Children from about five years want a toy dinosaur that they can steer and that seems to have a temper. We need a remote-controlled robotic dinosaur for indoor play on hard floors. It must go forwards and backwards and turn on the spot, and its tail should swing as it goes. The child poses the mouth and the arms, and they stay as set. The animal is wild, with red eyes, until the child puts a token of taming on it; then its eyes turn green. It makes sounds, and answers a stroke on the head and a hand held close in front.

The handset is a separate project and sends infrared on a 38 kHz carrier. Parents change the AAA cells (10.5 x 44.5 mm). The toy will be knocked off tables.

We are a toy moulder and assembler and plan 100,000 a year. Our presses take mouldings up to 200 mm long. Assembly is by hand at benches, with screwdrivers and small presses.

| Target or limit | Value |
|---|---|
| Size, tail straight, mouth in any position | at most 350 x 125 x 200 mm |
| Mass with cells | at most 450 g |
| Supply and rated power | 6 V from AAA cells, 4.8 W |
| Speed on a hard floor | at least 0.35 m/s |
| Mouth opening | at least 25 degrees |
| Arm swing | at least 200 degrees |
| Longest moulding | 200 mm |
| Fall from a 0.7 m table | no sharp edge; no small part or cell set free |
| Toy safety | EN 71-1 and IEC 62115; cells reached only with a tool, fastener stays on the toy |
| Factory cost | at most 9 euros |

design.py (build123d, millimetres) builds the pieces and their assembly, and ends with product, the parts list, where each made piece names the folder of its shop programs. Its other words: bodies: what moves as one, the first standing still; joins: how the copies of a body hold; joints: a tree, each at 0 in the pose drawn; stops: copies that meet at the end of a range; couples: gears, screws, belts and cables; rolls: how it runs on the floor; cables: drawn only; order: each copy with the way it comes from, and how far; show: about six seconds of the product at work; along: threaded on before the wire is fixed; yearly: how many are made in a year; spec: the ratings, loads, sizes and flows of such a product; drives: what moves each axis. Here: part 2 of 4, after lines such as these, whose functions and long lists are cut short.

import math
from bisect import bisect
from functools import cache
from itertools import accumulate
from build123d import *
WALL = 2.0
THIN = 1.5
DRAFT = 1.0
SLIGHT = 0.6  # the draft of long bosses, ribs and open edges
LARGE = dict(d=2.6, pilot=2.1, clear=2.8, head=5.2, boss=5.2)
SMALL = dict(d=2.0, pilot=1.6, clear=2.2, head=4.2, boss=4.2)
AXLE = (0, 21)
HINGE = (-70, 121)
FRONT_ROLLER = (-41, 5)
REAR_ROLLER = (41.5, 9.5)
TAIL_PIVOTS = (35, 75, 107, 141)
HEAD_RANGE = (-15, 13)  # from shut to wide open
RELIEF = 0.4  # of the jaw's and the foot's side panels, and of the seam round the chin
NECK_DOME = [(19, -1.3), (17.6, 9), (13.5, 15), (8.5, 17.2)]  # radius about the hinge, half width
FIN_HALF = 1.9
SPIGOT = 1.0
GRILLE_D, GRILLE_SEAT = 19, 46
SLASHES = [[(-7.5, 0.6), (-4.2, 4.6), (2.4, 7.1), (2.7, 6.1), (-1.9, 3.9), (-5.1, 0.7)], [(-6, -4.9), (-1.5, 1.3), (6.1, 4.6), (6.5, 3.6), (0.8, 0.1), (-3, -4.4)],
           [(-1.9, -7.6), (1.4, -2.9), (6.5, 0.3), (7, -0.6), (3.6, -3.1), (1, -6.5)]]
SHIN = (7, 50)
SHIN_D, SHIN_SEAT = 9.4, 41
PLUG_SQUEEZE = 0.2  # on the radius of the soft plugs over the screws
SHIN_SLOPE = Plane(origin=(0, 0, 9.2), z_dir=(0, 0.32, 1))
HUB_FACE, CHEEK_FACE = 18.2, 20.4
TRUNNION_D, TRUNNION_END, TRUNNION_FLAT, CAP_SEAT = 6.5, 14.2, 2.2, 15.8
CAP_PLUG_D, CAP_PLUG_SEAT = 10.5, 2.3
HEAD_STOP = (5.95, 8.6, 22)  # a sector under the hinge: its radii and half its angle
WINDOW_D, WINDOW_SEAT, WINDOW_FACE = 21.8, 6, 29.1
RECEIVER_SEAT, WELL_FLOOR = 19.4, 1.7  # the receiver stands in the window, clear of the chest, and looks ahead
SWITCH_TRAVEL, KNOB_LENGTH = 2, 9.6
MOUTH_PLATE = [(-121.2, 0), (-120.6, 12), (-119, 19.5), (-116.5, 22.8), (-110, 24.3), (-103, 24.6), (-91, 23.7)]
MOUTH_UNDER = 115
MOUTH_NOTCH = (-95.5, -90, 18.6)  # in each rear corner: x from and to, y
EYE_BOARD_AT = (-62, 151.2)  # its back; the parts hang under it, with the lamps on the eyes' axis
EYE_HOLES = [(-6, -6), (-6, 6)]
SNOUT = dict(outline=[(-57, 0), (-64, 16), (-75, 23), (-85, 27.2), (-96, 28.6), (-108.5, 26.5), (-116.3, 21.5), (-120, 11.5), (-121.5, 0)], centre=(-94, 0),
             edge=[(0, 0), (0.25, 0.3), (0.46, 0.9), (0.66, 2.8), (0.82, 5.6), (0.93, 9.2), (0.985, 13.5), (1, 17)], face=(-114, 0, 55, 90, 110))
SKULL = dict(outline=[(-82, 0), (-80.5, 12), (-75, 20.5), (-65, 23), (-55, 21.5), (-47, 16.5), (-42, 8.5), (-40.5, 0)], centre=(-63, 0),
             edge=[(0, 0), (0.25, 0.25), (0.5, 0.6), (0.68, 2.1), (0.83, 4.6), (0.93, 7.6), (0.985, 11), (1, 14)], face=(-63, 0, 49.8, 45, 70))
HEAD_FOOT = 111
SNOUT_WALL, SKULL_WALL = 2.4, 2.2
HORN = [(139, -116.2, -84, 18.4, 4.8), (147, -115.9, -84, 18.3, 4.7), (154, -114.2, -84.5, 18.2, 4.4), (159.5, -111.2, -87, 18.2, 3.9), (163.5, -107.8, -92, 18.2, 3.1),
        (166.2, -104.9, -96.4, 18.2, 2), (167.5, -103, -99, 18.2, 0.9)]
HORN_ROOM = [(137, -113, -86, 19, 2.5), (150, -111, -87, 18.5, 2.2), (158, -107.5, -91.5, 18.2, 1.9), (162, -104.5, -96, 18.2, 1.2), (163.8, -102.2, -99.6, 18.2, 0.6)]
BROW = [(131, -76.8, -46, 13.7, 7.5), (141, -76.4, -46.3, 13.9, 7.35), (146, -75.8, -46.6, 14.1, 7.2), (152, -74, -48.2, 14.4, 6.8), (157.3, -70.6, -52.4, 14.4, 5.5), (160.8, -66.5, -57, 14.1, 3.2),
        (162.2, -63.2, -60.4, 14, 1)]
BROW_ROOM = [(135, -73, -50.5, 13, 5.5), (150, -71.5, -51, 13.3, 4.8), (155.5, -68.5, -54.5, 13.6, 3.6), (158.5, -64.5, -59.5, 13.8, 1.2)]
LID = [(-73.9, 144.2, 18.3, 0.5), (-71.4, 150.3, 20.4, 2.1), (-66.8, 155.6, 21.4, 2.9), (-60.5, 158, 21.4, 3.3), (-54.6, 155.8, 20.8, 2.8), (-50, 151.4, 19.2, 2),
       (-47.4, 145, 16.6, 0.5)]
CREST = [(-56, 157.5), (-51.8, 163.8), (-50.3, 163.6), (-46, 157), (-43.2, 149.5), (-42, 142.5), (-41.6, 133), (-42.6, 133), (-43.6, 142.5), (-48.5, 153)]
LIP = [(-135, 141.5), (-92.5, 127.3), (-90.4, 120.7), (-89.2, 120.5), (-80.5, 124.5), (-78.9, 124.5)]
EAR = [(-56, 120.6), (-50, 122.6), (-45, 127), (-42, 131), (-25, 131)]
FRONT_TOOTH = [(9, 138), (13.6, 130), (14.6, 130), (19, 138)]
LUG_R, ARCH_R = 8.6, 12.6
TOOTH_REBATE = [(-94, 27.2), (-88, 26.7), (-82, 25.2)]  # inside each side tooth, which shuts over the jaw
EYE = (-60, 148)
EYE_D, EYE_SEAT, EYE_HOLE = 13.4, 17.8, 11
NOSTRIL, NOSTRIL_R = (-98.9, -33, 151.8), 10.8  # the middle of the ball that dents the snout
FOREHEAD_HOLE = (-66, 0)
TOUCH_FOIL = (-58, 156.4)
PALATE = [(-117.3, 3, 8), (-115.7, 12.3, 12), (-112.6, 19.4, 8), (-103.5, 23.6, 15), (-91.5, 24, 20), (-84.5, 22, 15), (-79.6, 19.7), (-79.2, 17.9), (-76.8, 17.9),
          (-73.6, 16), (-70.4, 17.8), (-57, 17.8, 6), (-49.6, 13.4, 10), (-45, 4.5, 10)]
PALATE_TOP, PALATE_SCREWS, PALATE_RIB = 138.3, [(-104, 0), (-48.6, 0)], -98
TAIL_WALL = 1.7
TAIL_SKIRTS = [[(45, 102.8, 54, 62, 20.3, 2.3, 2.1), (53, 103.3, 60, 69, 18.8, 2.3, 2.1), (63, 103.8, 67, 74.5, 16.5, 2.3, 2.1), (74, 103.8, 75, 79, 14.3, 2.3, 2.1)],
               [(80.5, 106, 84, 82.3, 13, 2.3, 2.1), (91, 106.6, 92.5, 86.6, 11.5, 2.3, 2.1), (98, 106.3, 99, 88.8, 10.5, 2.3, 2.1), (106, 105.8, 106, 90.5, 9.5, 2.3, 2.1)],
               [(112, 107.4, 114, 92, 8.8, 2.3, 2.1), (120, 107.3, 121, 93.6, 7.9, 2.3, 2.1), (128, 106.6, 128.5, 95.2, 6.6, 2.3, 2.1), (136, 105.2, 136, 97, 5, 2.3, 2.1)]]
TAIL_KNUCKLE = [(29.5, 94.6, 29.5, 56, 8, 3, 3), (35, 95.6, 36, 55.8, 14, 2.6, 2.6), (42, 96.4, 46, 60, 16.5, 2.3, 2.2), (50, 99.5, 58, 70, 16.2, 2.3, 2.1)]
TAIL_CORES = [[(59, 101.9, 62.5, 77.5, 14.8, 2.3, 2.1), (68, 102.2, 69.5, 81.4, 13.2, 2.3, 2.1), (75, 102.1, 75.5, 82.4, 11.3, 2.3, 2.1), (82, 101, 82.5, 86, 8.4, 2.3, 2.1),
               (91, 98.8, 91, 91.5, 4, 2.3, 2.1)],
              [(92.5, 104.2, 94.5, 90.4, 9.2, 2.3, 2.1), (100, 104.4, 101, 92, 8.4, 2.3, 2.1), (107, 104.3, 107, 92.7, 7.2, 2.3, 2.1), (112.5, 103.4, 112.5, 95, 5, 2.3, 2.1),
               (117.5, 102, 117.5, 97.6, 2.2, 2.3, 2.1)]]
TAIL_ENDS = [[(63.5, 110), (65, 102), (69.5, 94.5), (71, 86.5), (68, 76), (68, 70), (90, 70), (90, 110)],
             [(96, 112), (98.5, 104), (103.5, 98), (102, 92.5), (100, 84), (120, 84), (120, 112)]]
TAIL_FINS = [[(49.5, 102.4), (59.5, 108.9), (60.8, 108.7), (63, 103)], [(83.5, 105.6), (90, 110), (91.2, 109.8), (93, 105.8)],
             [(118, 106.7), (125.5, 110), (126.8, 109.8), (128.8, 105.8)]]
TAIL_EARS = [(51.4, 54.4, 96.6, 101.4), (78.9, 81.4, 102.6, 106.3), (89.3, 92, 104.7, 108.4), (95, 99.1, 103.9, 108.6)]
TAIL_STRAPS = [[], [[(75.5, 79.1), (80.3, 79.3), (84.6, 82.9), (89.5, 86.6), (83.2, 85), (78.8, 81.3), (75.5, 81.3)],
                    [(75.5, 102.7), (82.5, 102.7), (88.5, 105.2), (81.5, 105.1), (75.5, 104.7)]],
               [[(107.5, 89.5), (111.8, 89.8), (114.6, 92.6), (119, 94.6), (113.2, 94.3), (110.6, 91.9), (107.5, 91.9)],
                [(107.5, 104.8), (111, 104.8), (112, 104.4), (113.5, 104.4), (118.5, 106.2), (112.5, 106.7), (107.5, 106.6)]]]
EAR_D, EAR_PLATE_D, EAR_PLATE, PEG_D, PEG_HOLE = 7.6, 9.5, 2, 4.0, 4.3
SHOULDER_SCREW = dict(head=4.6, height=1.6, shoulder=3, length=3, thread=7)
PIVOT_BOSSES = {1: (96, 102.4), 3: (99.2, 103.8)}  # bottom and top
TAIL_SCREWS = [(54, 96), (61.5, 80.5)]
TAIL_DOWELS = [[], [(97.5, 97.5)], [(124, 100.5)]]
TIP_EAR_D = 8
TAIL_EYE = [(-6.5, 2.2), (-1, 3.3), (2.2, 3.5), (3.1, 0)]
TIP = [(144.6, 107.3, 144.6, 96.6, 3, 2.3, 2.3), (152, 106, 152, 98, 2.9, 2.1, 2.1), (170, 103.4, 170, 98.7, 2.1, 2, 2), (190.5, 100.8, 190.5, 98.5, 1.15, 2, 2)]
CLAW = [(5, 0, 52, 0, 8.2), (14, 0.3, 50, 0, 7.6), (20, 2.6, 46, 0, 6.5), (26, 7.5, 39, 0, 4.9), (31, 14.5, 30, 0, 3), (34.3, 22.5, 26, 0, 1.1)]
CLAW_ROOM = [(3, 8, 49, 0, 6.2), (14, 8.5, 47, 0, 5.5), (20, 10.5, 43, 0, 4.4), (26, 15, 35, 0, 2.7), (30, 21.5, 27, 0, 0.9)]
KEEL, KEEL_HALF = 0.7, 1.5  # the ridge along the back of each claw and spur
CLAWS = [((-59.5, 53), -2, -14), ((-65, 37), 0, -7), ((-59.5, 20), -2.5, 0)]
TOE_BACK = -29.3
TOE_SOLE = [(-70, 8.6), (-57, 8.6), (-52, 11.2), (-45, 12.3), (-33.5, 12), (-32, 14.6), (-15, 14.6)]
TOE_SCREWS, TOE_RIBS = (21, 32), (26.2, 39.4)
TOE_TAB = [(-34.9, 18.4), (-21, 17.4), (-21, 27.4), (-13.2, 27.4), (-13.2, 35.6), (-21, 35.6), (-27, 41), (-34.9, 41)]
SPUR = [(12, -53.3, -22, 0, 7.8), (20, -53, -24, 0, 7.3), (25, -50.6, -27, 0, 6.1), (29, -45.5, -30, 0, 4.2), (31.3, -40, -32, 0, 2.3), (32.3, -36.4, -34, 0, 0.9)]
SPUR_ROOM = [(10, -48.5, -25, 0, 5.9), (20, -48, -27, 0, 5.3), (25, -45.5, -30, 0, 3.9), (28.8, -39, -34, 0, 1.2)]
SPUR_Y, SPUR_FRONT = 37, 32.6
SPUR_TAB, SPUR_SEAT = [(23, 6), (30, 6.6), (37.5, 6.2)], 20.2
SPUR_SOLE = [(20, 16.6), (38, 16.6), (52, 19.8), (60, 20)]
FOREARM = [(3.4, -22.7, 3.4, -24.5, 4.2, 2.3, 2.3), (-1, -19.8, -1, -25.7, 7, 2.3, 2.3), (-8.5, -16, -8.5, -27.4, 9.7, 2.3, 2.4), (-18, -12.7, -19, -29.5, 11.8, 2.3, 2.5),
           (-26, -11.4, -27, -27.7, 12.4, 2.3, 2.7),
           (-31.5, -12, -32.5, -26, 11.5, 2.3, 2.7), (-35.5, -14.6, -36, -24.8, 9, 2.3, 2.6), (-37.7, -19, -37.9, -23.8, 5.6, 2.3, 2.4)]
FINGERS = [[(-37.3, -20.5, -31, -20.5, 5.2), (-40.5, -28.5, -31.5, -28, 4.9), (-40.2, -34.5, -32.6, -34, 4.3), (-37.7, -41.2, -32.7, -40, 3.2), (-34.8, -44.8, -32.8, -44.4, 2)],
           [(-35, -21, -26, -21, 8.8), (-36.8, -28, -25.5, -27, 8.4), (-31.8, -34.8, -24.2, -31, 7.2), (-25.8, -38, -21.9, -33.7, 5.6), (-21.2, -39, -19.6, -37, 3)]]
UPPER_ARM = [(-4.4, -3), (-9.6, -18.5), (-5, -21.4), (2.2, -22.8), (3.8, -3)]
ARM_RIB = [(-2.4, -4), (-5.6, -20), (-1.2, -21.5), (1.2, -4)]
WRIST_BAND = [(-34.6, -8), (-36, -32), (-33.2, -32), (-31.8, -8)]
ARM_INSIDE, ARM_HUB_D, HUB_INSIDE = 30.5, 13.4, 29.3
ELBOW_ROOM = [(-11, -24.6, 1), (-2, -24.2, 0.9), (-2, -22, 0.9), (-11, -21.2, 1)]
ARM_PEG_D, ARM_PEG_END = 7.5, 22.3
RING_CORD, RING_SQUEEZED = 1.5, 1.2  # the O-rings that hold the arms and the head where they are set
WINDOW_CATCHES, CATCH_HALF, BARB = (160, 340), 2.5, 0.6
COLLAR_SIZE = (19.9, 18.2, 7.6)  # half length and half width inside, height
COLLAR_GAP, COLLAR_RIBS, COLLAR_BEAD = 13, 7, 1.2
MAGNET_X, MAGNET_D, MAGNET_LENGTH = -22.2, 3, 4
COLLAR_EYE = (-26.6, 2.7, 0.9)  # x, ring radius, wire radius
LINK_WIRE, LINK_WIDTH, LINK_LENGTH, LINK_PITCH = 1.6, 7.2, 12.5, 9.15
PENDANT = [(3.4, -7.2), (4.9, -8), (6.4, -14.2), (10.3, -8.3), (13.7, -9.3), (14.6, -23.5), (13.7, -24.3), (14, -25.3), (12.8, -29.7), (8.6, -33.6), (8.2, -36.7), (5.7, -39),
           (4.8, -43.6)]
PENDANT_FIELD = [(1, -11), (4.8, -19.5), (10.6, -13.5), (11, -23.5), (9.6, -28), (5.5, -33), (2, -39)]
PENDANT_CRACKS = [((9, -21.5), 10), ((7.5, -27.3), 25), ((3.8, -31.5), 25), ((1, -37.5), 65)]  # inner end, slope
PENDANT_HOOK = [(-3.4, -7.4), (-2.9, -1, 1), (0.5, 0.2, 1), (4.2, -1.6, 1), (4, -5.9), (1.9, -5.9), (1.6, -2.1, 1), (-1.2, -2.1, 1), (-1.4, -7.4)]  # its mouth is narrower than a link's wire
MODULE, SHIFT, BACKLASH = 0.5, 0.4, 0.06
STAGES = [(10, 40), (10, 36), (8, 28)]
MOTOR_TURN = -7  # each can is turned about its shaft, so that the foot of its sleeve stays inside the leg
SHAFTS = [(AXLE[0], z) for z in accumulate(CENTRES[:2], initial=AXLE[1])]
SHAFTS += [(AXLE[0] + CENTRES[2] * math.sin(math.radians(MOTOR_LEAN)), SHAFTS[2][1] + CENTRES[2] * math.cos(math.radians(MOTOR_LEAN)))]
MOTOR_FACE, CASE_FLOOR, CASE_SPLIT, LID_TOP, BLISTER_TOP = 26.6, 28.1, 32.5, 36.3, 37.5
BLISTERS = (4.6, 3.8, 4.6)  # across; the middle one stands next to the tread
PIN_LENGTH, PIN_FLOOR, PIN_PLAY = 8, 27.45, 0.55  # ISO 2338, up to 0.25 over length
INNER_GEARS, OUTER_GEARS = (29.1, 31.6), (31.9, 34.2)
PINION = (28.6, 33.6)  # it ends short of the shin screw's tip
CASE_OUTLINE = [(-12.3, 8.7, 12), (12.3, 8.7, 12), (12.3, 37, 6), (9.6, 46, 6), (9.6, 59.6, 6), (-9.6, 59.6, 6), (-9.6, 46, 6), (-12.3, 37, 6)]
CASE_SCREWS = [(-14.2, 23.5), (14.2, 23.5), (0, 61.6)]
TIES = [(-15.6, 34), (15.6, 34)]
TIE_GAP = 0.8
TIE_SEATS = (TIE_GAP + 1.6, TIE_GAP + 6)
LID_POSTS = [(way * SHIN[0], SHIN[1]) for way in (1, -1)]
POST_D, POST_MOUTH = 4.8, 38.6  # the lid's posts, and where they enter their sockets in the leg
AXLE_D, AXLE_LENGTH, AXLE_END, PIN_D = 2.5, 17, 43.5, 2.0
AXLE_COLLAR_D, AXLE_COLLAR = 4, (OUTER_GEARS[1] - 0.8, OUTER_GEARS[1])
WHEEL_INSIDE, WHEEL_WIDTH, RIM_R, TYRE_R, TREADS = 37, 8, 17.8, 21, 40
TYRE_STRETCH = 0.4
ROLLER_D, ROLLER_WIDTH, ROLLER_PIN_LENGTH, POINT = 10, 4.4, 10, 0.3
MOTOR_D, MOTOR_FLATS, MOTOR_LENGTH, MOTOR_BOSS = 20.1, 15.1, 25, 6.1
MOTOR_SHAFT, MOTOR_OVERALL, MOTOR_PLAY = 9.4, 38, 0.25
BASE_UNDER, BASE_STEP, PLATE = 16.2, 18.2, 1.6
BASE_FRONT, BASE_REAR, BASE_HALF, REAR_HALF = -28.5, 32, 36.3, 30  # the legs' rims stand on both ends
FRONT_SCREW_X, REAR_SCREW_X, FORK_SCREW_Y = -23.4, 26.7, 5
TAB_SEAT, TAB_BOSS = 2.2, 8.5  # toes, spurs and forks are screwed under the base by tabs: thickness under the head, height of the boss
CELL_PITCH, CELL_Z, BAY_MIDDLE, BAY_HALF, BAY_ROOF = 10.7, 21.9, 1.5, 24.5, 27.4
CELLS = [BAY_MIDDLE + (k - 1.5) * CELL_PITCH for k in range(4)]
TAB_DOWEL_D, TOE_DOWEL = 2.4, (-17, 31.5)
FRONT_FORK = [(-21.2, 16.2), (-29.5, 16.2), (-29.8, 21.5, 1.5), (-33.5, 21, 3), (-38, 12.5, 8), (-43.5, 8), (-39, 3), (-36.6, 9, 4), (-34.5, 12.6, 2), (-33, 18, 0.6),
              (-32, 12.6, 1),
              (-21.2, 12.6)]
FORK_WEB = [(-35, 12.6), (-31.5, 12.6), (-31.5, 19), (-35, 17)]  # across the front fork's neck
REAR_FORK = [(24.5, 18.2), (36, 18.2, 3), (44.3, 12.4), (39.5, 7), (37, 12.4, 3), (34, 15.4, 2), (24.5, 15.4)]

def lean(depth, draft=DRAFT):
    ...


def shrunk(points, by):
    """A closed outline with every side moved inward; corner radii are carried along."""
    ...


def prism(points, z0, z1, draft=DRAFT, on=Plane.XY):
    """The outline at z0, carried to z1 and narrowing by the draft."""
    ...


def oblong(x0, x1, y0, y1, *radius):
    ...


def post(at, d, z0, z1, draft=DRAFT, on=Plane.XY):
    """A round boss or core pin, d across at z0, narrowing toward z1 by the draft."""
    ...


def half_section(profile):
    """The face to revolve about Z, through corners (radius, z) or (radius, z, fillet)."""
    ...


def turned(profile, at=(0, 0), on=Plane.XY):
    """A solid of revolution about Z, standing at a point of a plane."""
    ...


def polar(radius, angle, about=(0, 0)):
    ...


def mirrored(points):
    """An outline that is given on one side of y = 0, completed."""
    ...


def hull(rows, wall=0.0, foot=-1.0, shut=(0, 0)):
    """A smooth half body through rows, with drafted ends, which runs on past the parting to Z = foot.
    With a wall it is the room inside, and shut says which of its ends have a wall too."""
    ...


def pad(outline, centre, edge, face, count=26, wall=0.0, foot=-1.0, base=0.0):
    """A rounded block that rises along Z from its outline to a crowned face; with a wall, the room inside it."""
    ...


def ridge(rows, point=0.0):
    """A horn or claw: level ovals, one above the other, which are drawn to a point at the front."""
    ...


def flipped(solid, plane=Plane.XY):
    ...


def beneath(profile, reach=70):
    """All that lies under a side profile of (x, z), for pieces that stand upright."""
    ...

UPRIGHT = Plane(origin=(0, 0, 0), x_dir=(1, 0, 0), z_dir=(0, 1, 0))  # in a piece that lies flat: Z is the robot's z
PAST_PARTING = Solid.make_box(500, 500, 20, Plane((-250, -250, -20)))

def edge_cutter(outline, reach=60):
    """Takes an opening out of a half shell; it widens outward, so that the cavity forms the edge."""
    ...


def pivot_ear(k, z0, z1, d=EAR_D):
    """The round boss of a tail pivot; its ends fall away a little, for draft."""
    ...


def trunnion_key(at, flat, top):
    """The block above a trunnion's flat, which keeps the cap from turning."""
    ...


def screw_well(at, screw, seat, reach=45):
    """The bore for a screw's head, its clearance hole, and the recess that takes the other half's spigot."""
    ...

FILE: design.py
def make_mouth_plate():
    tongue = [(-117, -9, 5), (-93, -14, 3), (-93, 14, 3), (-117, 9, 5)]
    with BuildPart() as plate:
        add(prism(mirrored(MOUTH_PLATE), MOUTH_UNDER, MOUTH_UNDER + THIN, 0))
        add(prism(tongue, MOUTH_UNDER + 0.5, MOUTH_UNDER - 2, 20))
        add(prism(shrunk(tongue, 0.8), MOUTH_UNDER + THIN + 0.5, MOUTH_UNDER - 0.7, 25), mode=Mode.SUBTRACT)
        add(pair(prism(oblong(*MOUTH_NOTCH, 26), MOUTH_UNDER - 1, MOUTH_UNDER + 2, 0)), mode=Mode.SUBTRACT)
    return plate.part


def make_grille_left():
    """Three slashes let the speaker's sound out."""
    with BuildPart() as grille:
        revolve(half_section([(0, 0), (GRILLE_D / 2, 0), (GRILLE_D / 2, 1.9, 0.5), (0, 1.9)]), Axis.Z)
        with BuildSketch():
            for slash in SLASHES:
                with BuildLine():
                    ThreePointArc(*slash[:3])
                    Line(*slash[2:4])
                    ThreePointArc(*slash[3:])
                    Line(slash[5], slash[0])
                make_face()
        extrude(amount=2, mode=Mode.SUBTRACT)
    return grille.part


def make_grille_right():
    return flipped(make_grille_left())


def make_shin_plug():
    """A soft cup over the leg's screw, 0.4 larger than its well; its top slopes with the shin."""
    with BuildPart() as plug:
        add(post((0, 0), SHIN_D + 2 * PLUG_SQUEEZE, 0, 12, -SLIGHT))
        split(bisect_by=SHIN_SLOPE, keep=Keep.BOTTOM)
        fillet(plug.faces().sort_by(Axis.Z)[-1].edges(), 0.5)
        add(post((0, 0), SHIN_D - 2.6, -1, 12).split(SHIN_SLOPE.offset(-THIN), Keep.BOTTOM), mode=Mode.SUBTRACT)
    return plug.part


def make_cheek_cap():
    """The head turns on its trunnion, which is keyed by a flat and screwed to the body. An O-ring is stretched on the trunnion's root, and presses on the head."""
    end, seat, r, well, groove = TRUNNION_END - CHEEK_FACE, CAP_SEAT - CHEEK_FACE, TRUNNION_D / 2, CAP_PLUG_D / 2, RING_SQUEEZED - 0.06
    with BuildPart() as cap:
        revolve(half_section([(SMALL["clear"] / 2, seat), (SMALL["clear"] / 2, end), (r - 0.4, end), (r - 0.07, end + 0.4), (r + 0.02, 0.1), (r + 0.1, 0.3), (r + 0.1, groove),
                              (5.25, groove), (5.3, 0.1), (6.4, 0.1), (6.5, 3), (7.5, 3), (8.4, 1.5), (8.5, 0.1),
                              (10, 0.1), (9.9, 2.2, 1.2), (7.7, 5.1, 0.8), (6.6, 5.1, 0.4), (well, 4.4), (well, CAP_PLUG_SEAT), (2.1, CAP_PLUG_SEAT), (2, seat)]), Axis.Z)
        add(trunnion_key((0, 0), TRUNNION_FLAT, seat - 0.5), mode=Mode.SUBTRACT)
    return cap.part


def make_cheek_plug():
    """Soft, and 0.4 larger than its seat in the cap; it hides the screw."""
    r = CAP_PLUG_D / 2 + PLUG_SQUEEZE
    with BuildPart() as plug:
        revolve(half_section([(0, 0), (r - 0.4, 0), (r, 0.5), (r, 2.1, 0.3), (0, 2.2)]), Axis.Z)
    return plug.part


def make_switch_knob():
    with BuildPart() as knob:
        revolve(half_section([(0, 0), (2.7, 0), (2.7, 1), (1.8, 1), (1.7, KNOB_LENGTH, 0.8), (0, KNOB_LENGTH)]), Axis.Z)
        Box(1.97, 1.47, 2.6, align=(Align.CENTER, Align.CENTER, Align.MIN), mode=Mode.SUBTRACT)  # grips the switch's lever
    return knob.part


# ---- Head: skull and snout in one moulding, with side cores for the eyes, nostrils and cheeks
def head_side_cuts():
    """Eye socket, nostril and cheek recess of the left side."""
    eye = turned([(0, EYE_SEAT - 2), (EYE_HOLE / 2, EYE_SEAT - 2), (EYE_HOLE / 2, EYE_SEAT), (EYE_D / 2 + 0.4, EYE_SEAT), (EYE_D / 2 + 3.6, EYE_SEAT + 4.5), (EYE_D / 2 + 4, 45),
                  (0, 45)], EYE, Plane.XZ)
    nostril = Solid.make_sphere(NOSTRIL_R, Plane(NOSTRIL, z_dir=(0, 0, 1), x_dir=(0, -1, 0)))
    r = TRUNNION_D / 2 + 0.12
    cheek = turned([(0, HUB_FACE - 0.5), (r, HUB_FACE - 0.5), (r, CHEEK_FACE), (ARCH_R - 0.8, CHEEK_FACE), (ARCH_R, CHEEK_FACE + 3), (ARCH_R + 0.4, 45), (0, 45)], HINGE, Plane.XZ)
    return [eye, nostril, cheek]


def eyelid():
    wires = []
    for x, z, y, width in LID:
        crest, out = Vector(x, -y, z), Vector(x - EYE[0], 0, z - EYE[1]).normalized()
        wires.append(Wire.make_polygon([crest - out * 0.1, crest + out * 0.2 * width + Vector(0, 0.3, 0), crest + out * width + Vector(0, 2 + 1.3 * width, 0),
                                        crest - out * width + Vector(0, 2 + 1.3 * width, 0)]))
    return Solid.make_loft(wires)


def head_trim():
    """The lower edge: lip, teeth, the hinge lug with the notch that limits its swing, and the ear."""
    front, rear, root = 270 + HEAD_RANGE[0] - HEAD_STOP[2], 270 + HEAD_RANGE[1] + HEAD_STOP[2], HEAD_STOP[0] - 0.25
    corners = [(LUG_R, 185), (LUG_R, 209), (LUG_R, front), *((root, front + (rear - front) * k / 4) for k in range(5)), (LUG_R, rear), (LUG_R, 330), (LUG_R, 356)]
    lug = [polar(r, angle, HINGE) for r, angle in corners]
    teeth = [prism([(way * y, z) for y, z in FRONT_TOOTH], -128, -112, 0, Plane.YZ) for way in (1, -1)]
    return beneath([*LIP, *lug, *EAR]).cut(*teeth)


def pair(solid):
    return [solid, flipped(solid, Plane.XZ)]


def make_head():
    snout, skull = ({**form, "outline": mirrored(form["outline"])} for form in (SNOUT, SKULL))
    with BuildPart() as room:
        add(pad(**snout, wall=SNOUT_WALL, foot=-3, base=HEAD_FOOT))
        add(pad(**skull, wall=SKULL_WALL, foot=-4, base=HEAD_FOOT))
        add(pair(ridge(HORN_ROOM)))
        add(pair(ridge(BROW_ROOM)))
        add(prism(mirrored(TOOTH_REBATE), HEAD_FOOT - 2, 123.2))
        # hinge lugs, backing of the eye sockets and nostrils, posts of the eye board, posts and ribs of the palate, seat of the touch foil
        add(pair(prism(oblong(HINGE[0] - LUG_R, HINGE[0] + ARCH_R + 0.6, HUB_FACE + 0.35, 30), HEAD_FOOT - 5, 165, -SLIGHT)), mode=Mode.SUBTRACT)
        add(pair(prism(oblong(EYE[0] - 7.6, EYE[0] + 7.6, EYE_SEAT - 1.1, 30), PALATE_TOP, 165, -SLIGHT)), mode=Mode.SUBTRACT)
        add([post((EYE_BOARD_AT[0] + x, y), SMALL["boss"], EYE_BOARD_AT[1], 165, -DRAFT) for x, y in EYE_HOLES], mode=Mode.SUBTRACT)
        add([post(at, SMALL["boss"], PALATE_TOP, 168, -SLIGHT) for at in PALATE_SCREWS], mode=Mode.SUBTRACT)
        add(pair(prism(oblong(NOSTRIL[0] - 4, NOSTRIL[0] + 4, 20.3, 30), NOSTRIL[2] - 4, 165, -SLIGHT)), mode=Mode.SUBTRACT)
        add(pair(prism(oblong(PALATE_RIB - 0.6, PALATE_RIB + 0.6, 22, 30), PALATE_TOP, 165, -SLIGHT)), mode=Mode.SUBTRACT)
        add(prism(oblong(TOUCH_FOIL[0] - 4.5, TOUCH_FOIL[0] + 4.5, -4, 4), TOUCH_FOIL[1], 165, -DRAFT), mode=Mode.SUBTRACT)
    with BuildPart() as head:
        add(pad(**snout, foot=-1, base=HEAD_FOOT))
        add(pad(**skull, foot=-2, base=HEAD_FOOT))
        add(pair(ridge(HORN, 0.1)))
        add(pair(ridge(BROW)))
        add(pair(eyelid()))
        add(prism(CREST, -4, 4, 0, Plane.XZ) & prism(oblong(-70, -30, -2.6, 2.6), 130, 166, 1.5))
        add(pair(turned([(0, 19.6), (ARCH_R + 3, 19.6), (ARCH_R + 1.1, 23.4), (0, 23.4)], HINGE, Plane.XZ)))  # the arch over each cheek
        add(room.part, mode=Mode.SUBTRACT)
        add(head_trim(), mode=Mode.SUBTRACT)
        add([cut for left in head_side_cuts() for cut in pair(left)], mode=Mode.SUBTRACT)
        add([post((EYE_BOARD_AT[0] + x, y), SMALL["pilot"], EYE_BOARD_AT[1] - 0.2, EYE_BOARD_AT[1] + 5.6, SLIGHT) for x, y in EYE_HOLES] + [post(FOREHEAD_HOLE, 3.5, 155, 165, 0)],
            mode=Mode.SUBTRACT)
        add([post(at, SMALL["pilot"], PALATE_TOP - 0.2, PALATE_TOP + 9, SLIGHT) for at in PALATE_SCREWS], mode=Mode.SUBTRACT)
    return head.part

def make_palate():
    """The neck's dome turns in its opening, through which the head's lead is plugged in."""
    under = PALATE_TOP - THIN
    reach = math.sqrt((NECK_DOME[0][0] + 0.8) ** 2 - (under - HINGE[1]) ** 2)
    with BuildPart() as palate:
        add(prism(mirrored(PALATE), under, PALATE_TOP))
        with BuildSketch(Plane.XY.offset(under)):
            with Locations((HINGE[0], 0)):
                RectangleRounded(2 * reach, 2 * reach + 3, reach - 2)
            with Locations(*PALATE_SCREWS):
                Circle(SMALL["clear"] / 2)
        extrude(amount=THIN, mode=Mode.SUBTRACT)
    return palate.part


def make_eye_lens():
    """Its frosted cone takes the light of the lamp behind it, all round the pupil."""
    r = EYE_HOLE / 2 - 0.03
    with BuildPart() as lens:
        with BuildSketch(Plane.XZ):
            with BuildLine():
                Polyline((0, 4.4), (0, 3.2), (2.4, 2.6), (3.63, 1.6), (3.63, 0.6), (r - 1, -1.2), (r, -1.2), (r, 0), (EYE_D / 2, 0), (EYE_D / 2, 0.6))
                TangentArc((0, 4.4), (EYE_D / 2, 0.6), tangent=(1, 0))
            make_face()
        revolve(axis=Axis.Z)
    return lens.part


def make_pupil():
    """A black cap inside the lens, so that the lamp lights a ring."""
    with BuildPart() as pupil:
        revolve(half_section([(0, 3.1), (2.35, 2.5), (3.6, 1.5), (3.6, 0.6), (2.7, 0.6), (1.9, 1.4), (0, 1.9)]), Axis.Z)
    return pupil.part


# ---- Shoulders and arms
def catch_rooms(r0, r1, y0, y1, z0, z1, draft=0):
    """The same block at each of a window's two catches, about the window's axis."""
    return [prism(oblong(r0, r1, y0, y1), z0, z1, draft).rotate(Axis.Z, angle) for angle in WINDOW_CATCHES]


def window_slits():
    return [slit for way in (1, -1) for slit in catch_rooms(8, 13, *sorted((way * CATCH_HALF, way * (CATCH_HALF + 1.3))), -5, 5.5, SLIGHT)]


def make_shoulder_window():
    """Infrared window and shoulder bearing in one; its recess squeezes an O-ring on the arm's peg, and two catches hold it under the floor of its well."""
    top, end, r, bore = WINDOW_FACE - WINDOW_SEAT, ARM_PEG_END + 0.25 - WINDOW_SEAT, WINDOW_D / 2, ARM_PEG_D / 2 + 0.12
    recess, barb = ARM_PEG_D / 2 + RING_SQUEEZED + 0.04, -WELL_FLOOR - 0.2
    catch = turned([(r - 1.3, 0), (r - 1.25, barb - 1.8), (r - 0.3, barb - 1.8), (r + BARB, barb - 0.4), (r + BARB, barb), (r + 0.03, barb), (r, 0)])
    with BuildPart() as window:
        revolve(half_section([(r - 1.3, 0), (r, 0), (r - 0.25, top - 1.8, 1), (8.6, top - 0.2), (7.6, top), (recess + 0.2, top), (recess, top - 0.2), (recess, top - 2),
                              (bore + 0.05, top - 2),
                              (bore, end), (bore + 1.6, end), (bore + 1.7, top - 3.4), (6.6, top - 3.4), (7.2, top - 2.1), (8.4, top - 2.1), (r - 1.55, top - 3.2)]), Axis.Z)
        add([catch & room for room in catch_rooms(8, 13, -CATCH_HALF - 0.5, CATCH_HALF + 0.5, -5, 1)])
        add(window_slits(), mode=Mode.SUBTRACT)
    return window.part


def talon(rows, foot, wall=0.0):
    """A faceted finger; with a wall, the room inside it."""
    wires = []
    for k, (x0, y0, x1, y1, height) in enumerate(rows):
        way = Vector(x1 - x0, y1 - y0).normalized()
        start, width = Vector(x0, y0) + way * wall, math.hypot(x1 - x0, y1 - y0) - 2 * wall
        up = Vector(0, 0, 1) + Vector(way.Y, -way.X) * lean(1, 3) * (1 - 2 * k / (len(rows) - 1))
        wires.append(Wire.make_polygon([start + way * width * share + up * (foot + (height - wall - foot) * rise)
                                        for share, rise in ((0, 0), (0.05, 0.68), (0.3, 1), (0.75, 1), (0.95, 0.75), (1, 0))]))
    return Solid.make_loft(wires, ruled=True)


def make_arm_left():
    """A shell, open toward the chest, on a solid upper arm. It turns until it meets the thigh, below or over the top."""
    peg, end, inside = ARM_PEG_D / 2, ARM_PEG_END - ARM_INSIDE, HUB_INSIDE - ARM_INSIDE
    with BuildPart() as arm:
        add(hull(FOREARM, foot=-0.6))
        for k, finger in enumerate(FINGERS):
            add(talon(finger, -0.3 - 0.1 * k))
        add(prism(UPPER_ARM, -0.2, 3.5, 13))
        add(prism(ARM_RIB, 3, 4.2, 40))
        add(hull(FOREARM, -RELIEF, -0.9) & prism(WRIST_BAND, -1.5, 15, 1.5))
        add(PAST_PARTING, mode=Mode.SUBTRACT)
        add(prism(shrunk(UPPER_ARM, 0.2), 0.1, inside + 0.2, 10))
        add(turned([(0, end), (peg - 0.25, end), (peg - 0.03, end + 0.4), (peg + 0.04, inside), (ARM_HUB_D / 2 - 0.05, inside), (ARM_HUB_D / 2, 0.3), (ARM_HUB_D / 2 - 0.2, 3.4, 0.5),
                    (5.2, 4.4), (4.5, 4.4), (4.2, 4.9), (0, 4.9)]))
        for room in (hull(FOREARM[2:-1], WALL - 0.3, -1.5, (0, 0.6)), *(talon(finger[:-1], -0.8, THIN) for finger in FINGERS)):
            add(room, mode=Mode.SUBTRACT)
        add([post((0, 0), LARGE["pilot"] + 0.15, end - 0.5, 2.4, SLIGHT), prism(ELBOW_ROOM, inside - 0.5, 5, 3)], mode=Mode.SUBTRACT)
    return arm.part


def make_arm_right():
    return flipped(make_arm_left())


# ---- Tail
def pegs(k):
    """The pegs of pivot k, with a collar at the root of each; where a screw is the upper pin, only its collar."""
    low, floor, roof, top = TAIL_EARS[k]
    upper = [(0, roof - 0.2)] if k in PIVOT_BOSSES else [(PEG_D / 2, roof - 0.2), (PEG_D / 2, top - 1.6), (0, top - 1.6)]
    return turned([(0, low), (PEG_D / 2, low, 0.4), (PEG_D / 2, floor + 0.08), (3, floor + 0.08), (3, roof - 0.2), *upper], (TAIL_PIVOTS[k], 0), UPRIGHT)


def pivot_boss(k, d, more=0.0):
    """The boss that a shoulder screw is driven into, its pilot, or its notch in the right half."""
    bottom, top = PIVOT_BOSSES[k]
    return post((TAIL_PIVOTS[k], 0), d, bottom - more, top + more, 0, UPRIGHT)


def screw_bearing(k, bottom):
    """In an upper ear: the bearing of a shoulder screw, and the seat of its head."""
    seat, bore, head = PIVOT_BOSSES[k][1] + SHOULDER_SCREW["length"] - 0.15, SHOULDER_SCREW["shoulder"] / 2 + 0.12, SHOULDER_SCREW["head"] / 2 + 0.12
    return turned([(0, bottom), (bore, bottom), (bore, seat), (head, seat), (head, seat + 15), (0, seat + 15)], (TAIL_PIVOTS[k], 0), UPRIGHT)


def tail_bores(k):
    """The bearings in the parting of segment k."""
    low, floor, roof, top = TAIL_EARS[k]
    if k in PIVOT_BOSSES:
        return [post((TAIL_PIVOTS[k], 0), PEG_HOLE, low - 1, floor + 1, 0, UPRIGHT), screw_bearing(k, roof - 1)]
    return [post((TAIL_PIVOTS[k], 0), PEG_HOLE, low - 1, top + 1, 0, UPRIGHT)] if k else []


def tail_half(k, bosses, holes, studs=()):
    with BuildPart() as room:
        add(hull(TAIL_SKIRTS[k], TAIL_WALL, -2, (-0.5 if k else 1, k == 2)))
        if k < 2:
            add(edge_cutter(shrunk(TAIL_ENDS[k], -TAIL_WALL), 31), mode=Mode.SUBTRACT)
            add(hull(TAIL_CORES[k], TAIL_WALL, -2.6, (0, 1 + 0.6 * k)))
        if k == 0:
            add(hull(TAIL_KNUCKLE, TAIL_WALL, -2.3, (1, 0)))
        for strap in TAIL_STRAPS[k]:
            add(prism(strap, -3, 20, -SLIGHT), mode=Mode.SUBTRACT)
        add(bosses, mode=Mode.SUBTRACT)
    with BuildPart() as half:
        add(hull(TAIL_SKIRTS[k]))
        add(prism(TAIL_FINS[k], -0.4, FIN_HALF, 3))
        if k < 2:
            add(edge_cutter(TAIL_ENDS[k], 30), mode=Mode.SUBTRACT)
            add(hull(TAIL_CORES[k], foot=-0.7))
            add(pegs(k + 1))
        else:
            add(prism([(TAIL_PIVOTS[3] + x, y) for x, y in mirrored(TAIL_EYE)], *PIVOT_BOSSES[3], 0, UPRIGHT))
        if k == 0:
            add(hull(TAIL_KNUCKLE, foot=-0.8))
            add(pegs(0))
        add(room.part, mode=Mode.SUBTRACT)
        if k:
            low, floor, roof, top = TAIL_EARS[k]
            add([prism(strap, -0.6, d / 2 - 0.1, DRAFT) for strap, d in zip(TAIL_STRAPS[k], (EAR_D, EAR_PLATE_D))])
            add([pivot_ear(k, low, floor), pivot_ear(k, roof, roof + EAR_PLATE, EAR_PLATE_D), pivot_ear(k, roof + 0.5, top)])
        for bore in tail_bores(k):
            add(bore, mode=Mode.SUBTRACT)
        add(PAST_PARTING, mode=Mode.SUBTRACT)
        for stud in studs:
            add(stud)
        for hole in holes:
            add(hole, mode=Mode.SUBTRACT)
    return half.part


def make_tail_root_left():
    x, r = TAIL_PIVOTS[1], SMALL["boss"] / 2
    return tail_half(0, [prism(oblong(x - r, x + r, PIVOT_BOSSES[1][0], 110), -3, 20, -SLIGHT), *(post(at, SMALL["boss"], -3, 25, -SLIGHT) for at in TAIL_SCREWS)],
                     [pivot_boss(1, SMALL["pilot"], 1), *(post(at, SMALL["pilot"], -2, 6, 0) for at in TAIL_SCREWS)],
                     [pivot_boss(1, SMALL["boss"]), *(post(at, SMALL["boss"] - 0.6, 0.5, -SPIGOT, 0) for at in TAIL_SCREWS)])


def make_tail_root_right():
    return flipped(tail_half(0, [post(at, SMALL["head"] + 2.2, -3, 25, -SLIGHT) for at in TAIL_SCREWS],
                             [pivot_boss(1, SMALL["boss"] + 0.1, 1), *(screw_well(at, SMALL, SPIGOT + THIN, 25) for at in TAIL_SCREWS)]))


def dowelled_left(k, holes=(), studs=()):
    return tail_half(k, [post(at, 3, -3, 20, -SLIGHT) for at in TAIL_DOWELS[k]], holes, [*studs, *(post(at, 1.9, 0.5, -2.5, 0) for at in TAIL_DOWELS[k])])


def dowelled_right(k, *holes):
    return flipped(tail_half(k, [post(at, 4, -3, 20, -SLIGHT) for at in TAIL_DOWELS[k]], [*holes, *(post(at, 2, -1, 3, 0) for at in TAIL_DOWELS[k])]))


def make_tail_middle_left():
    return dowelled_left(1)


def make_tail_middle_right():
    return dowelled_right(1)


def make_tail_end_left():
    return dowelled_left(2, [pivot_boss(3, SMALL["pilot"], 1)], [pivot_boss(3, SMALL["boss"])])


def make_tail_end_right():
    return dowelled_right(2, pivot_boss(3, SMALL["boss"] + 0.1, 1))


def tip_screw_hole():
    """Blind in the lower ear, so that the screw's end is covered."""
    end = PIVOT_BOSSES[3][1] - SHOULDER_SCREW["thread"] - 0.6
    return screw_bearing(3, TAIL_EARS[3][1] + 1) + post((TAIL_PIVOTS[3], 0), SMALL["clear"], end, TAIL_EARS[3][2], 0, UPRIGHT)


def make_tail_tip():
    low, floor, roof, top = TAIL_EARS[3]
    with BuildPart() as half:
        add(hull(TIP, foot=-0.2))
        add([prism(oblong(TAIL_PIVOTS[3], TIP[0][0] + 2, z0, z1), -0.5, 2.2, 3) for z0, z1 in ((low + 1.4, floor - 0.1), (roof + 0.1, top - 1.8))])
        add(PAST_PARTING, mode=Mode.SUBTRACT)
    with BuildPart() as tip:
        add([half.part, flipped(half.part)])
        add([pivot_ear(3, low, floor, TIP_EAR_D), pivot_ear(3, roof, top, TIP_EAR_D)])
        add(tip_screw_hole(), mode=Mode.SUBTRACT)
    return tip.part


# ---- Toes and spurs: hollow underneath, each with a tab that is screwed under the base
def keel(rows):
    return [(z + KEEL * k / (len(rows) - 1), front - KEEL, rear - 2 * (1 - k / (len(rows) - 1)), y, min(KEEL_HALF + 0.12 * half, half - 0.15))
            for k, (z, front, rear, y, half) in enumerate(rows)]


def claws(rows, point):
    return [ridge(rows, point).rotate(Axis.Z, splay).translate((*tip, rise)) for tip, rise, splay in CLAWS]


def make_toes_right():
    root = oblong(-36, TOE_BACK, 18, 50, 2.5)
    with BuildPart() as room:
        for claw in claws(CLAW_ROOM, 0.6):
            add(claw)
        add(prism(oblong(TOE_BACK - PLATE - 0.1, 20, 0, 70), 0, 45, -DRAFT), mode=Mode.SUBTRACT)
        add(prism(shrunk(root, PLATE), 4, 26, 1.2))
        add([prism(oblong(-36, TOE_BACK, y - 1.1, y + 1.1), 3, 27, -DRAFT) for y in TOE_RIBS], mode=Mode.SUBTRACT)
    with BuildPart() as toes:
        for claw in claws(CLAW, 0.7) + claws(keel(CLAW), 0):
            add(claw)
        add(prism(oblong(TOE_BACK - 0.1, 20, 0, 70), 2, 45, -DRAFT), mode=Mode.SUBTRACT)
        add(prism(root, 6, 27.6, 1.2))
        add(beneath(TOE_SOLE), mode=Mode.SUBTRACT)
        add([prism(TOE_TAB, TOE_SOLE[-1][1], z) for z in (BASE_UNDER, BASE_UNDER - 4.1)])
        add(tab_dowel(TOE_DOWEL, BASE_UNDER))
        add([room.part, *(tab_hole((FRONT_SCREW_X, y), BASE_UNDER) for y in TOE_SCREWS)], mode=Mode.SUBTRACT)
    return toes.part


def make_toes_left():
    return flipped(make_toes_right(), Plane.XZ)


def make_spur():
    with BuildPart() as room:
        add(ridge(SPUR_ROOM, 0.5).rotate(Axis.Z, 180))
        add(prism(oblong(0, SPUR_FRONT + 3, -20, 20), 8, 40, -DRAFT), mode=Mode.SUBTRACT)
    with BuildPart() as spur:
        add(ridge(SPUR, 0.5).rotate(Axis.Z, 180))
        add(ridge(keel(SPUR)).rotate(Axis.Z, 180))
        add([prism(oblong(0, SPUR_FRONT, -20, 20), 8, 40, -DRAFT), beneath(SPUR_SOLE)], mode=Mode.SUBTRACT)
        add(prism(mirrored(SPUR_TAB), SPUR_SOLE[0][1], SPUR_SEAT))
        add([room.part, tab_hole((REAR_SCREW_X, 0), SPUR_SEAT)], mode=Mode.SUBTRACT)
    return spur.part


# ---- Collar, chain and pendant
def collar_point(angle, out):
    """A point of the collar's outline, so far outside its bore; 0 degrees is the nape."""
    c, s = math.cos(math.radians(angle)), math.sin(math.radians(angle))
    power = 2 / (2.1 if c > 0 else 2.4)
    return (COLLAR_SIZE[0] + out) * math.copysign(abs(c) ** power, c), (COLLAR_SIZE[1] + out) * math.copysign(abs(s) ** power, s)


def collar_band(start, end, inner, outer, z, count):
    angles = [start + (end - start) * k / count for k in range(count + 1)]
    inside, outside = ([Vector(*collar_point(a, out), z) for a in angles] for out in (inner, outer))
    return Wire([Edge.make_spline(outside), Edge.make_line(outside[-1], inside[-1]), Edge.make_spline(inside[::-1]), Edge.make_line(inside[0], outside[0])])


def make_collar():
    """An open band that springs over the neck; its tongue enters the throat slot, and its magnet works the reed switch."""
    high, (eye_x, eye_r, wire) = COLLAR_SIZE[2] / 2, COLLAR_EYE
    pitch = (165 - COLLAR_GAP) / (COLLAR_RIBS - 0.45)

    def stretch(start, end, inner, outer, count):
        return Solid.make_loft([collar_band(start + 0.5 * t, end - 0.5 * t, inner + 0.07 * t, outer - 0.07 * t, high * z, count) for z, t in ((-1, 1), (0, 0), (1, 1))], ruled=True)

    with BuildPart() as collar:
        add(stretch(COLLAR_GAP, 360 - COLLAR_GAP, 0, 1.5, 28))
        for k in range(COLLAR_RIBS):
            start = COLLAR_GAP + 1 + k * pitch
            add(pair(stretch(start, start + 0.5 * pitch, 0.7, 2.4, 3) & Solid.make_box(80, 80, 2 * high - 0.4, Plane((-40, -40, 0.2 - high)))))
        front = -COLLAR_SIZE[0]
        add([prism(oblong(front - 4.6, front - 0.5, -2.6, 2.6, 0.8), 0, way * (high - 0.6)) for way in (1, -1)])
        add(prism(oblong(front - 1, front + 2.4, -2.6, 2.6, 0.5), -0.8, 0.8, 0))
        with Locations((eye_x, 0)):
            Torus(eye_r, wire)
        add([post(collar_point(way * (COLLAR_GAP + 6), COLLAR_BEAD - 1.2), 2 * COLLAR_BEAD, 0, end * (high - 0.3), 2) for way in (1, -1) for end in (1, -1)])  # beads that catch behind the nape
        add(post((MAGNET_X, 0), MAGNET_D + 0.1, -MAGNET_LENGTH / 2, high, 0), mode=Mode.SUBTRACT)
    return collar.part


def make_magnet_lid():
    """Welded into the collar, so that the magnet cannot come out and be swallowed."""
    with BuildPart() as lid:
        revolve(half_section([(0, 0), (MAGNET_D / 2 - 0.15, 0), (MAGNET_D / 2 + 0.06, 0.3), (MAGNET_D / 2 + 0.06, 1.2), (0, 1.2)]), Axis.Z)
    return lid.part


def make_chain_link():
    """A split link, which is sprung open to hook it in."""
    r = (LINK_WIDTH - LINK_WIRE) / 2
    y = (LINK_LENGTH - LINK_WIDTH) / 2
    with BuildPart() as link:
        with BuildLine() as path:
            Line((r, 0.4), (r, y))
            CenterArc((0, y), r, 0, 180)
            Line((-r, y), (-r, -y))
            CenterArc((0, -y), r, 180, 180)
            Line((r, -y), (r, -0.4))
        with BuildSketch(Plane(origin=(r, 0.4, 0), x_dir=(0.8, 0, 0.6), z_dir=(0, 1, 0))):
            Circle(LINK_WIRE / 2)
        sweep(path=path.line)
    return link.part


def make_pendant():
    """A footprint with a cracked, bevelled rim and two ridges across its sole."""
    def whole(side):
        return side + [(-x, y) for x, y in side[::-1]]

    with BuildPart() as pendant:
        add(prism(whole(PENDANT), -1, 0.6, 0))
        add(prism(whole([p for k, p in enumerate(PENDANT) if k not in (0, 6, 7)]), 0.6, 2.1, 30) & prism(whole(PENDANT), 0, 3, 0))
        add(prism(PENDANT_HOOK, -1, 0.8, 0))
        add(prism(whole(PENDANT_FIELD), 0.6, 2.5, -22), mode=Mode.SUBTRACT)
        for at, slope in PENDANT_CRACKS:
            crack = prism(oblong(0, 7, -0.15, 0.15), 1.1, 2.4, -25).rotate(Axis.Z, -slope).translate((*at, 0))
            add([crack, flipped(crack, Plane.YZ)], mode=Mode.SUBTRACT)
        for y, half in ((-25.2, 7.5), (-31.5, 4)):
            add(prism([(-half, y), (0, y + 0.5), (half, y - 0.2), (half, y - 1.1), (0, y - 0.4), (-half, y - 0.9)], 0.4, 1, 10))
    return pendant.part


# ---- Drive
def gear_face(teeth, shift, phase):
    """Involute teeth at 20 degrees; phase 0 puts a tooth on the Y axis, 0.5 a gap."""
    pitch = MODULE * teeth / 2
    base, root, tip = pitch * math.cos(math.radians(20)), pitch + MODULE * (shift - 1.2), pitch + MODULE * (shift + (0.85 if shift > 0 else 1))
    half = (MODULE * (math.pi / 2 + 2 * shift * math.tan(math.radians(20))) - BACKLASH) / (2 * pitch) + math.tan(math.radians(20)) - math.radians(20)

    def flank(r):
        roll = math.acos(min(base / r, 1))
        return r, math.degrees(half - math.tan(roll) + roll)

    low = max(base, root)
    radii, edges = [flank(r) for r in (low, (low + tip) / 2, tip)], []
    for k in range(teeth):
        middle = 90 + (k + phase) * 360 / teeth
        up, down = ([polar(r, middle + way * a) for r, a in radii] for way in (-1, 1))
        feet = [polar(root, middle + turn) for turn in (radii[0][1], 360 / teeth - radii[0][1])]
        following = polar(low, middle + 360 / teeth - radii[0][1])
        edges += [Edge.make_three_point_arc(*up), Edge.make_line(up[2], down[2]), Edge.make_three_point_arc(*down[::-1])]
        corners = [down[0], *feet, following] if low > root else [down[0], following]
        edges += [Edge.make_line(a, b) for a, b in zip(corners, corners[1:])]
    return Face(Wire(edges))


def toothed(teeth, z0, z1):
    small = teeth < 17
    return Solid.extrude(gear_face(teeth, SHIFT if small else -SHIFT, 0 if small else 0.5).translate((0, 0, z0)), (0, 0, z1 - z0))


def make_pinion():
    with BuildPart() as pinion:
        add(toothed(STAGES[2][0], *PINION))
        Cylinder(0.96, 100, mode=Mode.SUBTRACT)  # pressed on the motor's knurled 2 mm shaft; the lid keeps it from walking off
    return pinion.part


def make_first_gear():
    with BuildPart() as gear:
        add([toothed(STAGES[2][1], *INNER_GEARS), toothed(STAGES[1][0], INNER_GEARS[1], OUTER_GEARS[1])])
        Cylinder(PIN_D / 2 + 0.075, 100, mode=Mode.SUBTRACT)
    return gear.part


def make_second_gear():
    with BuildPart() as gear:
        add([toothed(STAGES[1][1], *OUTER_GEARS), toothed(STAGES[0][0], INNER_GEARS[0], OUTER_GEARS[0])])
        Cylinder(PIN_D / 2 + 0.075, 100, mode=Mode.SUBTRACT)
    return gear.part


def make_axle_gear():
    with BuildPart() as gear:
        add([toothed(STAGES[0][1], *INNER_GEARS), post((0, 0), 5, INNER_GEARS[1], AXLE_COLLAR[0], 0)])
        Cylinder(AXLE_D / 2 - 0.025, 100, mode=Mode.SUBTRACT)  # pressed on the axle's knurl, up to its collar
    return gear.part


def make_axle():
    """Knurled under the gear and the wheel. The gear is pressed up to the collar, and the wheel until its blind bore meets the end."""
    start = AXLE_END - AXLE_LENGTH
    with BuildPart() as axle:
        add(make_rod(AXLE_D, AXLE_LENGTH, POINT))
        add(post((0, 0), AXLE_COLLAR_D, AXLE_COLLAR[0] - start, AXLE_COLLAR[1] - start, 0))
    return axle.part


def bearing_holes(z0, z1, pin_end):
    """The axle's bore and the blind seats of the two gear pins."""
    return [post(AXLE, AXLE_D + 0.15, z0 - 1, z1 + 1, 0)] + [post(at, PIN_D + 0.04, (INNER_GEARS[0] + OUTER_GEARS[1]) / 2, pin_end, 0) for at in SHAFTS[1:3]]


def motor_outline(gap):
    """Round the can and its flats."""
    x, r = MOTOR_FLATS / 2 + gap, MOTOR_D / 2 + gap
    apex = r / math.cos(math.radians(30))
    y = apex - x * math.tan(math.radians(30))
    corners = ((-x, -y, 1 + gap), (0, -apex, r), (x, -y, 1 + gap), (x, y, 1 + gap), (0, apex, r), (-x, y, 1 + gap))
    return [(*polar(math.hypot(px, py), math.degrees(math.atan2(py, px)) + MOTOR_TURN, SHAFTS[3]), radius) for px, py, radius in corners]


def make_gear_case():
    """The same on both sides. The motor stands in its sleeve, with its end cap behind the base's tongue; two ties clamp the base between the cases."""
    with BuildPart() as case:
        add(prism(CASE_OUTLINE, MOTOR_FACE, CASE_SPLIT))
        add(prism(shrunk(CASE_OUTLINE, 1.25), CASE_FLOOR, CASE_SPLIT + 1, -DRAFT), mode=Mode.SUBTRACT)
        add([prism(motor_outline(1.35), CASE_FLOOR - 0.1, MOTOR_FACE - 12, SLIGHT),
             prism(oblong(TIES[0][0], TIES[1][0], TIES[0][1] - 3.2, TIES[0][1] + 3.2), MOTOR_FACE, CASE_FLOOR, 0)])
        add([post(at, SMALL["boss"] + 0.2, MOTOR_FACE, CASE_SPLIT) for at in CASE_SCREWS] + [post(at, 4.6, CASE_FLOOR, INNER_GEARS[0] - 0.15, 0) for at in SHAFTS[:3]])
        add([post(at, SMALL["head"] + 2.9, CASE_FLOOR, TIE_GAP, SLIGHT) for at in TIES])
        add(prism(motor_outline(0.03), MOTOR_FACE, MOTOR_FACE - 13, -SLIGHT), mode=Mode.SUBTRACT)
        add([post(SHAFTS[3], MOTOR_BOSS + 0.1, MOTOR_FACE - 1, CASE_FLOOR + 1, 0)] + bearing_holes(MOTOR_FACE, INNER_GEARS[0], PIN_FLOOR), mode=Mode.SUBTRACT)
        add([post(at, SMALL["pilot"], MOTOR_FACE - 0.5, CASE_SPLIT + 1, 0) for at in CASE_SCREWS], mode=Mode.SUBTRACT)
        for at, seat, hole in zip(TIES, TIE_SEATS, (SMALL["clear"], SMALL["pilot"])):
            add([post(at, SMALL["head"], seat, CASE_SPLIT + 1, -SLIGHT), post(at, hole, 0, seat + 1, 0)], mode=Mode.SUBTRACT)
    return case.part


def make_gear_lid():
    """Its two posts stand in sockets of the leg, whose screw goes into the rear one. Blisters take the ends of the pins and of the motor's shaft."""
    outline = shrunk(CASE_OUTLINE, lean(CASE_SPLIT - MOTOR_FACE))
    with BuildPart() as lid:
        add(prism(outline, CASE_SPLIT, LID_TOP))
        add([post(at, SMALL["boss"] + 0.8, CASE_SPLIT, CASE_SPLIT + THIN, 0) for at in CASE_SCREWS] + [post(at, POST_D, LID_TOP - 1, SHIN_SEAT) for at in LID_POSTS])
        add([post(at, d, LID_TOP - 1, BLISTER_TOP) for at, d in zip(SHAFTS[1:], BLISTERS)])
        add(prism(oblong(-SHIN[0], SHIN[0], SHIN[1] - 0.8, SHIN[1] + 0.8), LID_TOP - 1, POST_MOUTH - 0.3))
        add(prism(shrunk(outline, 1.1), CASE_SPLIT - 1, LID_TOP - THIN), mode=Mode.SUBTRACT)
        add([post(at, 4.6, LID_TOP - 1, OUTER_GEARS[1] + 0.15, 0) for at in SHAFTS[:3]])
        add(bearing_holes(OUTER_GEARS[1], LID_TOP, PIN_FLOOR + PIN_LENGTH + PIN_PLAY), mode=Mode.SUBTRACT)
        add([post(SHAFTS[3], 2.6, CASE_SPLIT, MOTOR_FACE + MOTOR_SHAFT + 0.55, 0)] + [post(at, LARGE["pilot"], LID_TOP - 2, SHIN_SEAT + 1, 0) for at in LID_POSTS], mode=Mode.SUBTRACT)
        add([post(at, SMALL["clear"], CASE_SPLIT - 1, LID_TOP, 0) for at in CASE_SCREWS] + [post(at, SMALL["head"] - 0.2, CASE_SPLIT + THIN, LID_TOP + 1, 0) for at in CASE_SCREWS],
            mode=Mode.SUBTRACT)
    return lid.part

def make_wheel():
    bore, rim = AXLE_D / 2 - 0.02, WHEEL_WIDTH - 1.2
    with BuildPart() as wheel:
        with BuildSketch(Plane.XZ):
            with BuildLine():
                Polyline((2, 8.6), (0, 8.6), (0, AXLE_END - WHEEL_INSIDE), (bore, AXLE_END - WHEEL_INSIDE), (bore, 0.3), (bore + 0.3, 0), (2.7, 0), (2.8, 6.5), (14.8, 5.9),
                         (RIM_R - 1.6, 5.2), (RIM_R - 1.5, 0), (RIM_R, 0), (RIM_R - 0.07, rim), (16.2, rim), (16.1, 7.3))
                ThreePointArc((16.1, 7.3), (9, 8.2), (2, 8.6))
            make_face()
        revolve(axis=Axis.Z)
        add([prism(oblong(2, RIM_R - 1, -0.55, 0.55), 6.6, 2).rotate(Axis.Z, 60 * k + 30) for k in range(6)])
    return wheel.part


def make_tyre():
    """Moulded 2 % small and stretched on the rim; its lip lies against the wheel's face."""
    rim = WHEEL_WIDTH - 1.2
    with BuildPart() as tyre:
        revolve(half_section([(RIM_R - TYRE_STRETCH, 0), (TYRE_R, 0, 0.8), (TYRE_R, WHEEL_WIDTH, 1.2), (18.4, WHEEL_WIDTH), (18, WHEEL_WIDTH - 0.3), (16.4, WHEEL_WIDTH - 0.3),
                              (16.4, rim), (RIM_R - TYRE_STRETCH - 0.07, rim)]), Axis.Z)
        with PolarLocations(TYRE_R + 0.5, TREADS, 180 / TREADS):
            Box(2, 1.1, 3 * WHEEL_WIDTH, mode=Mode.SUBTRACT)
    return tyre.part


def make_roller():
    r, w = ROLLER_D / 2, ROLLER_WIDTH / 2
    side = [(PIN_D / 2 + 0.12, w), (2.1, w), (2.3, w - 1.1), (3.2, w - 1.1), (3.4, w - 0.2), (r - 0.1, w - 0.2, 1.2)]
    with BuildPart() as roller:
        revolve(half_section([*side, (r, 0), *((p[0], -p[1], *p[2:]) for p in side[::-1])]), Axis.Z)
    return roller.part


def tab_hole(at, top, on=Plane.XY):
    """A screw's way through a tab whose top face lies under the base; the head is sunk in a pocket."""
    return post(at, SMALL["head"], top - TAB_SEAT, top - 30, -SLIGHT, on) + post(at, SMALL["clear"], top - 3, top + 4, 0, on)


def tab_dowel(at, top, on=Plane.XY):
    """It places a tab under the base before the screws go in."""
    r = TAB_DOWEL_D / 2
    return turned([(0, top - 0.5), (r, top - 0.5), (r, top + 1.1), (r - 0.4, top + 1.5), (0, top + 1.5)], at, on)


def fork_cuts(profile, roller, screw_x):
    """The roller's slot and the two screw holes, all open downward; the heads' pockets run out at the tab's end."""
    slot = oblong(roller[0] - ROLLER_D / 2 - 0.7, roller[0] + ROLLER_D / 2 + 0.7, -ROLLER_WIDTH / 2 - 0.3, ROLLER_WIDTH / 2 + 0.3)
    r, top = SMALL["head"] / 2, profile[0][1]
    ends = sorted((screw_x + math.copysign(r, screw_x), screw_x - math.copysign(2 * r, screw_x)))
    holes = [prism(oblong(*ends, y - r, y + r, r - 0.1), top - TAB_SEAT, top - 30, -SLIGHT, UPRIGHT) + post((screw_x, y), SMALL["clear"], top - 3, top + 4, 0, UPRIGHT)
             for y in (FORK_SCREW_Y, -FORK_SCREW_Y)]
    return [prism(slot, roller[1] + ROLLER_D / 2 + 0.6, -20, -SLIGHT, UPRIGHT), *holes]


def fork_dowel(screw_x):
    return screw_x + math.copysign(1, screw_x), 0


def fork(profile, roller, screw_x, *webs):
    way = math.copysign(1, roller[0])
    plan = [(screw_x - 5 * way, 9.5), (roller[0] - 11 * way, 9.5), (roller[0] - 3.5 * way, 4.7), (roller[0] + 6 * way, 4.7)]
    with BuildPart() as bracket:
        add([prism(profile, 0, side * 10, SLIGHT) for side in (1, -1)])
        add(prism(mirrored(plan), -5, 30, 0, UPRIGHT), mode=Mode.INTERSECT)
        add([post(roller, 8.2, 0, side * 5) for side in (1, -1)] + [prism(web, 0, side * THIN) for web in webs for side in (1, -1)])
        add(tab_dowel(fork_dowel(screw_x), profile[0][1], UPRIGHT))
        add(fork_cuts(profile, roller, screw_x) + [post(roller, PIN_D - 0.05, -6, 6, 0)], mode=Mode.SUBTRACT)
    return bracket.part


def make_roller_pin():
    """Knurled at the end that goes in last."""
    return make_rod(PIN_D, ROLLER_PIN_LENGTH, POINT)


def make_front_fork():
    return fork(FRONT_FORK, FRONT_ROLLER, FRONT_SCREW_X, FORK_WEB)


def make_rear_fork():
    return fork(REAR_FORK, REAR_ROLLER, REAR_SCREW_X)


# ---- Base and battery door
FRONT_SCREWS = [(FRONT_SCREW_X, way * y) for y in (FORK_SCREW_Y, *TOE_SCREWS) for way in (1, -1)]
REAR_SCREWS = [(REAR_SCREW_X, way * y) for y in (FORK_SCREW_Y, SPUR_Y) for way in (1, -1)]
CORNER_RIB = 9
# The blocks that carry the toes' and the spurs' screws, with the holes that core them out
TOE_BLOCK, TOE_CORINGS = [(-21.5, 33.9), (-25.3, 33.9), (-25.3, 18.9), (-20.4, 18.9), (-20.4, 28.5)], [(-22.9, 24.6, 1.9), (-22.9, 28.3, 1.9)]
SPUR_BLOCK = [(28.6, 38.9), (23.6, 38.9), (21.6, 35.4), (21.6, 25.2), (23.6, 25.2), (23.6, 18.9), (28.6, 18.9)]
SPUR_CORINGS = [(26.1, 22.4, 2), (25.6, 26.1, 2.4), (25.1, 29.8, 2.6), (25.1, 33.6, 2.6)]
HEEL_RIBS, HEEL_RIB_TOP = (28.4, 34.8), 20.3  # over the toes' heels
TONGUE_WEB, TONGUE_TOP = 44, 48.5  # the tongue ends under the motors' rear bearings
CONTACT_EDGES = {1: (0, 1, 3, 4), -1: (0, 2, 4)}  # at each end of the bay, the cell pitches between which a contact sits


def tie_holes():
    return [post(at, SMALL["clear"], -3, 60, 0, Plane.XZ) for at in TIES]


def spur_seats(more=0.0):
    return pair(prism(oblong(SPUR_TAB[0][0] - 2, 34, REAR_HALF, SPUR_Y + 8), BASE_UNDER - 1, SPUR_SEAT + more, 0))


def tag_slots():
    return [prism(oblong(x - 1.3, x + 1.3, BAY_HALF - 1.1, BAY_HALF), BAY_ROOF - 1, BAY_ROOF + 2, 0) for x in (CELLS[0], CELLS[3])]
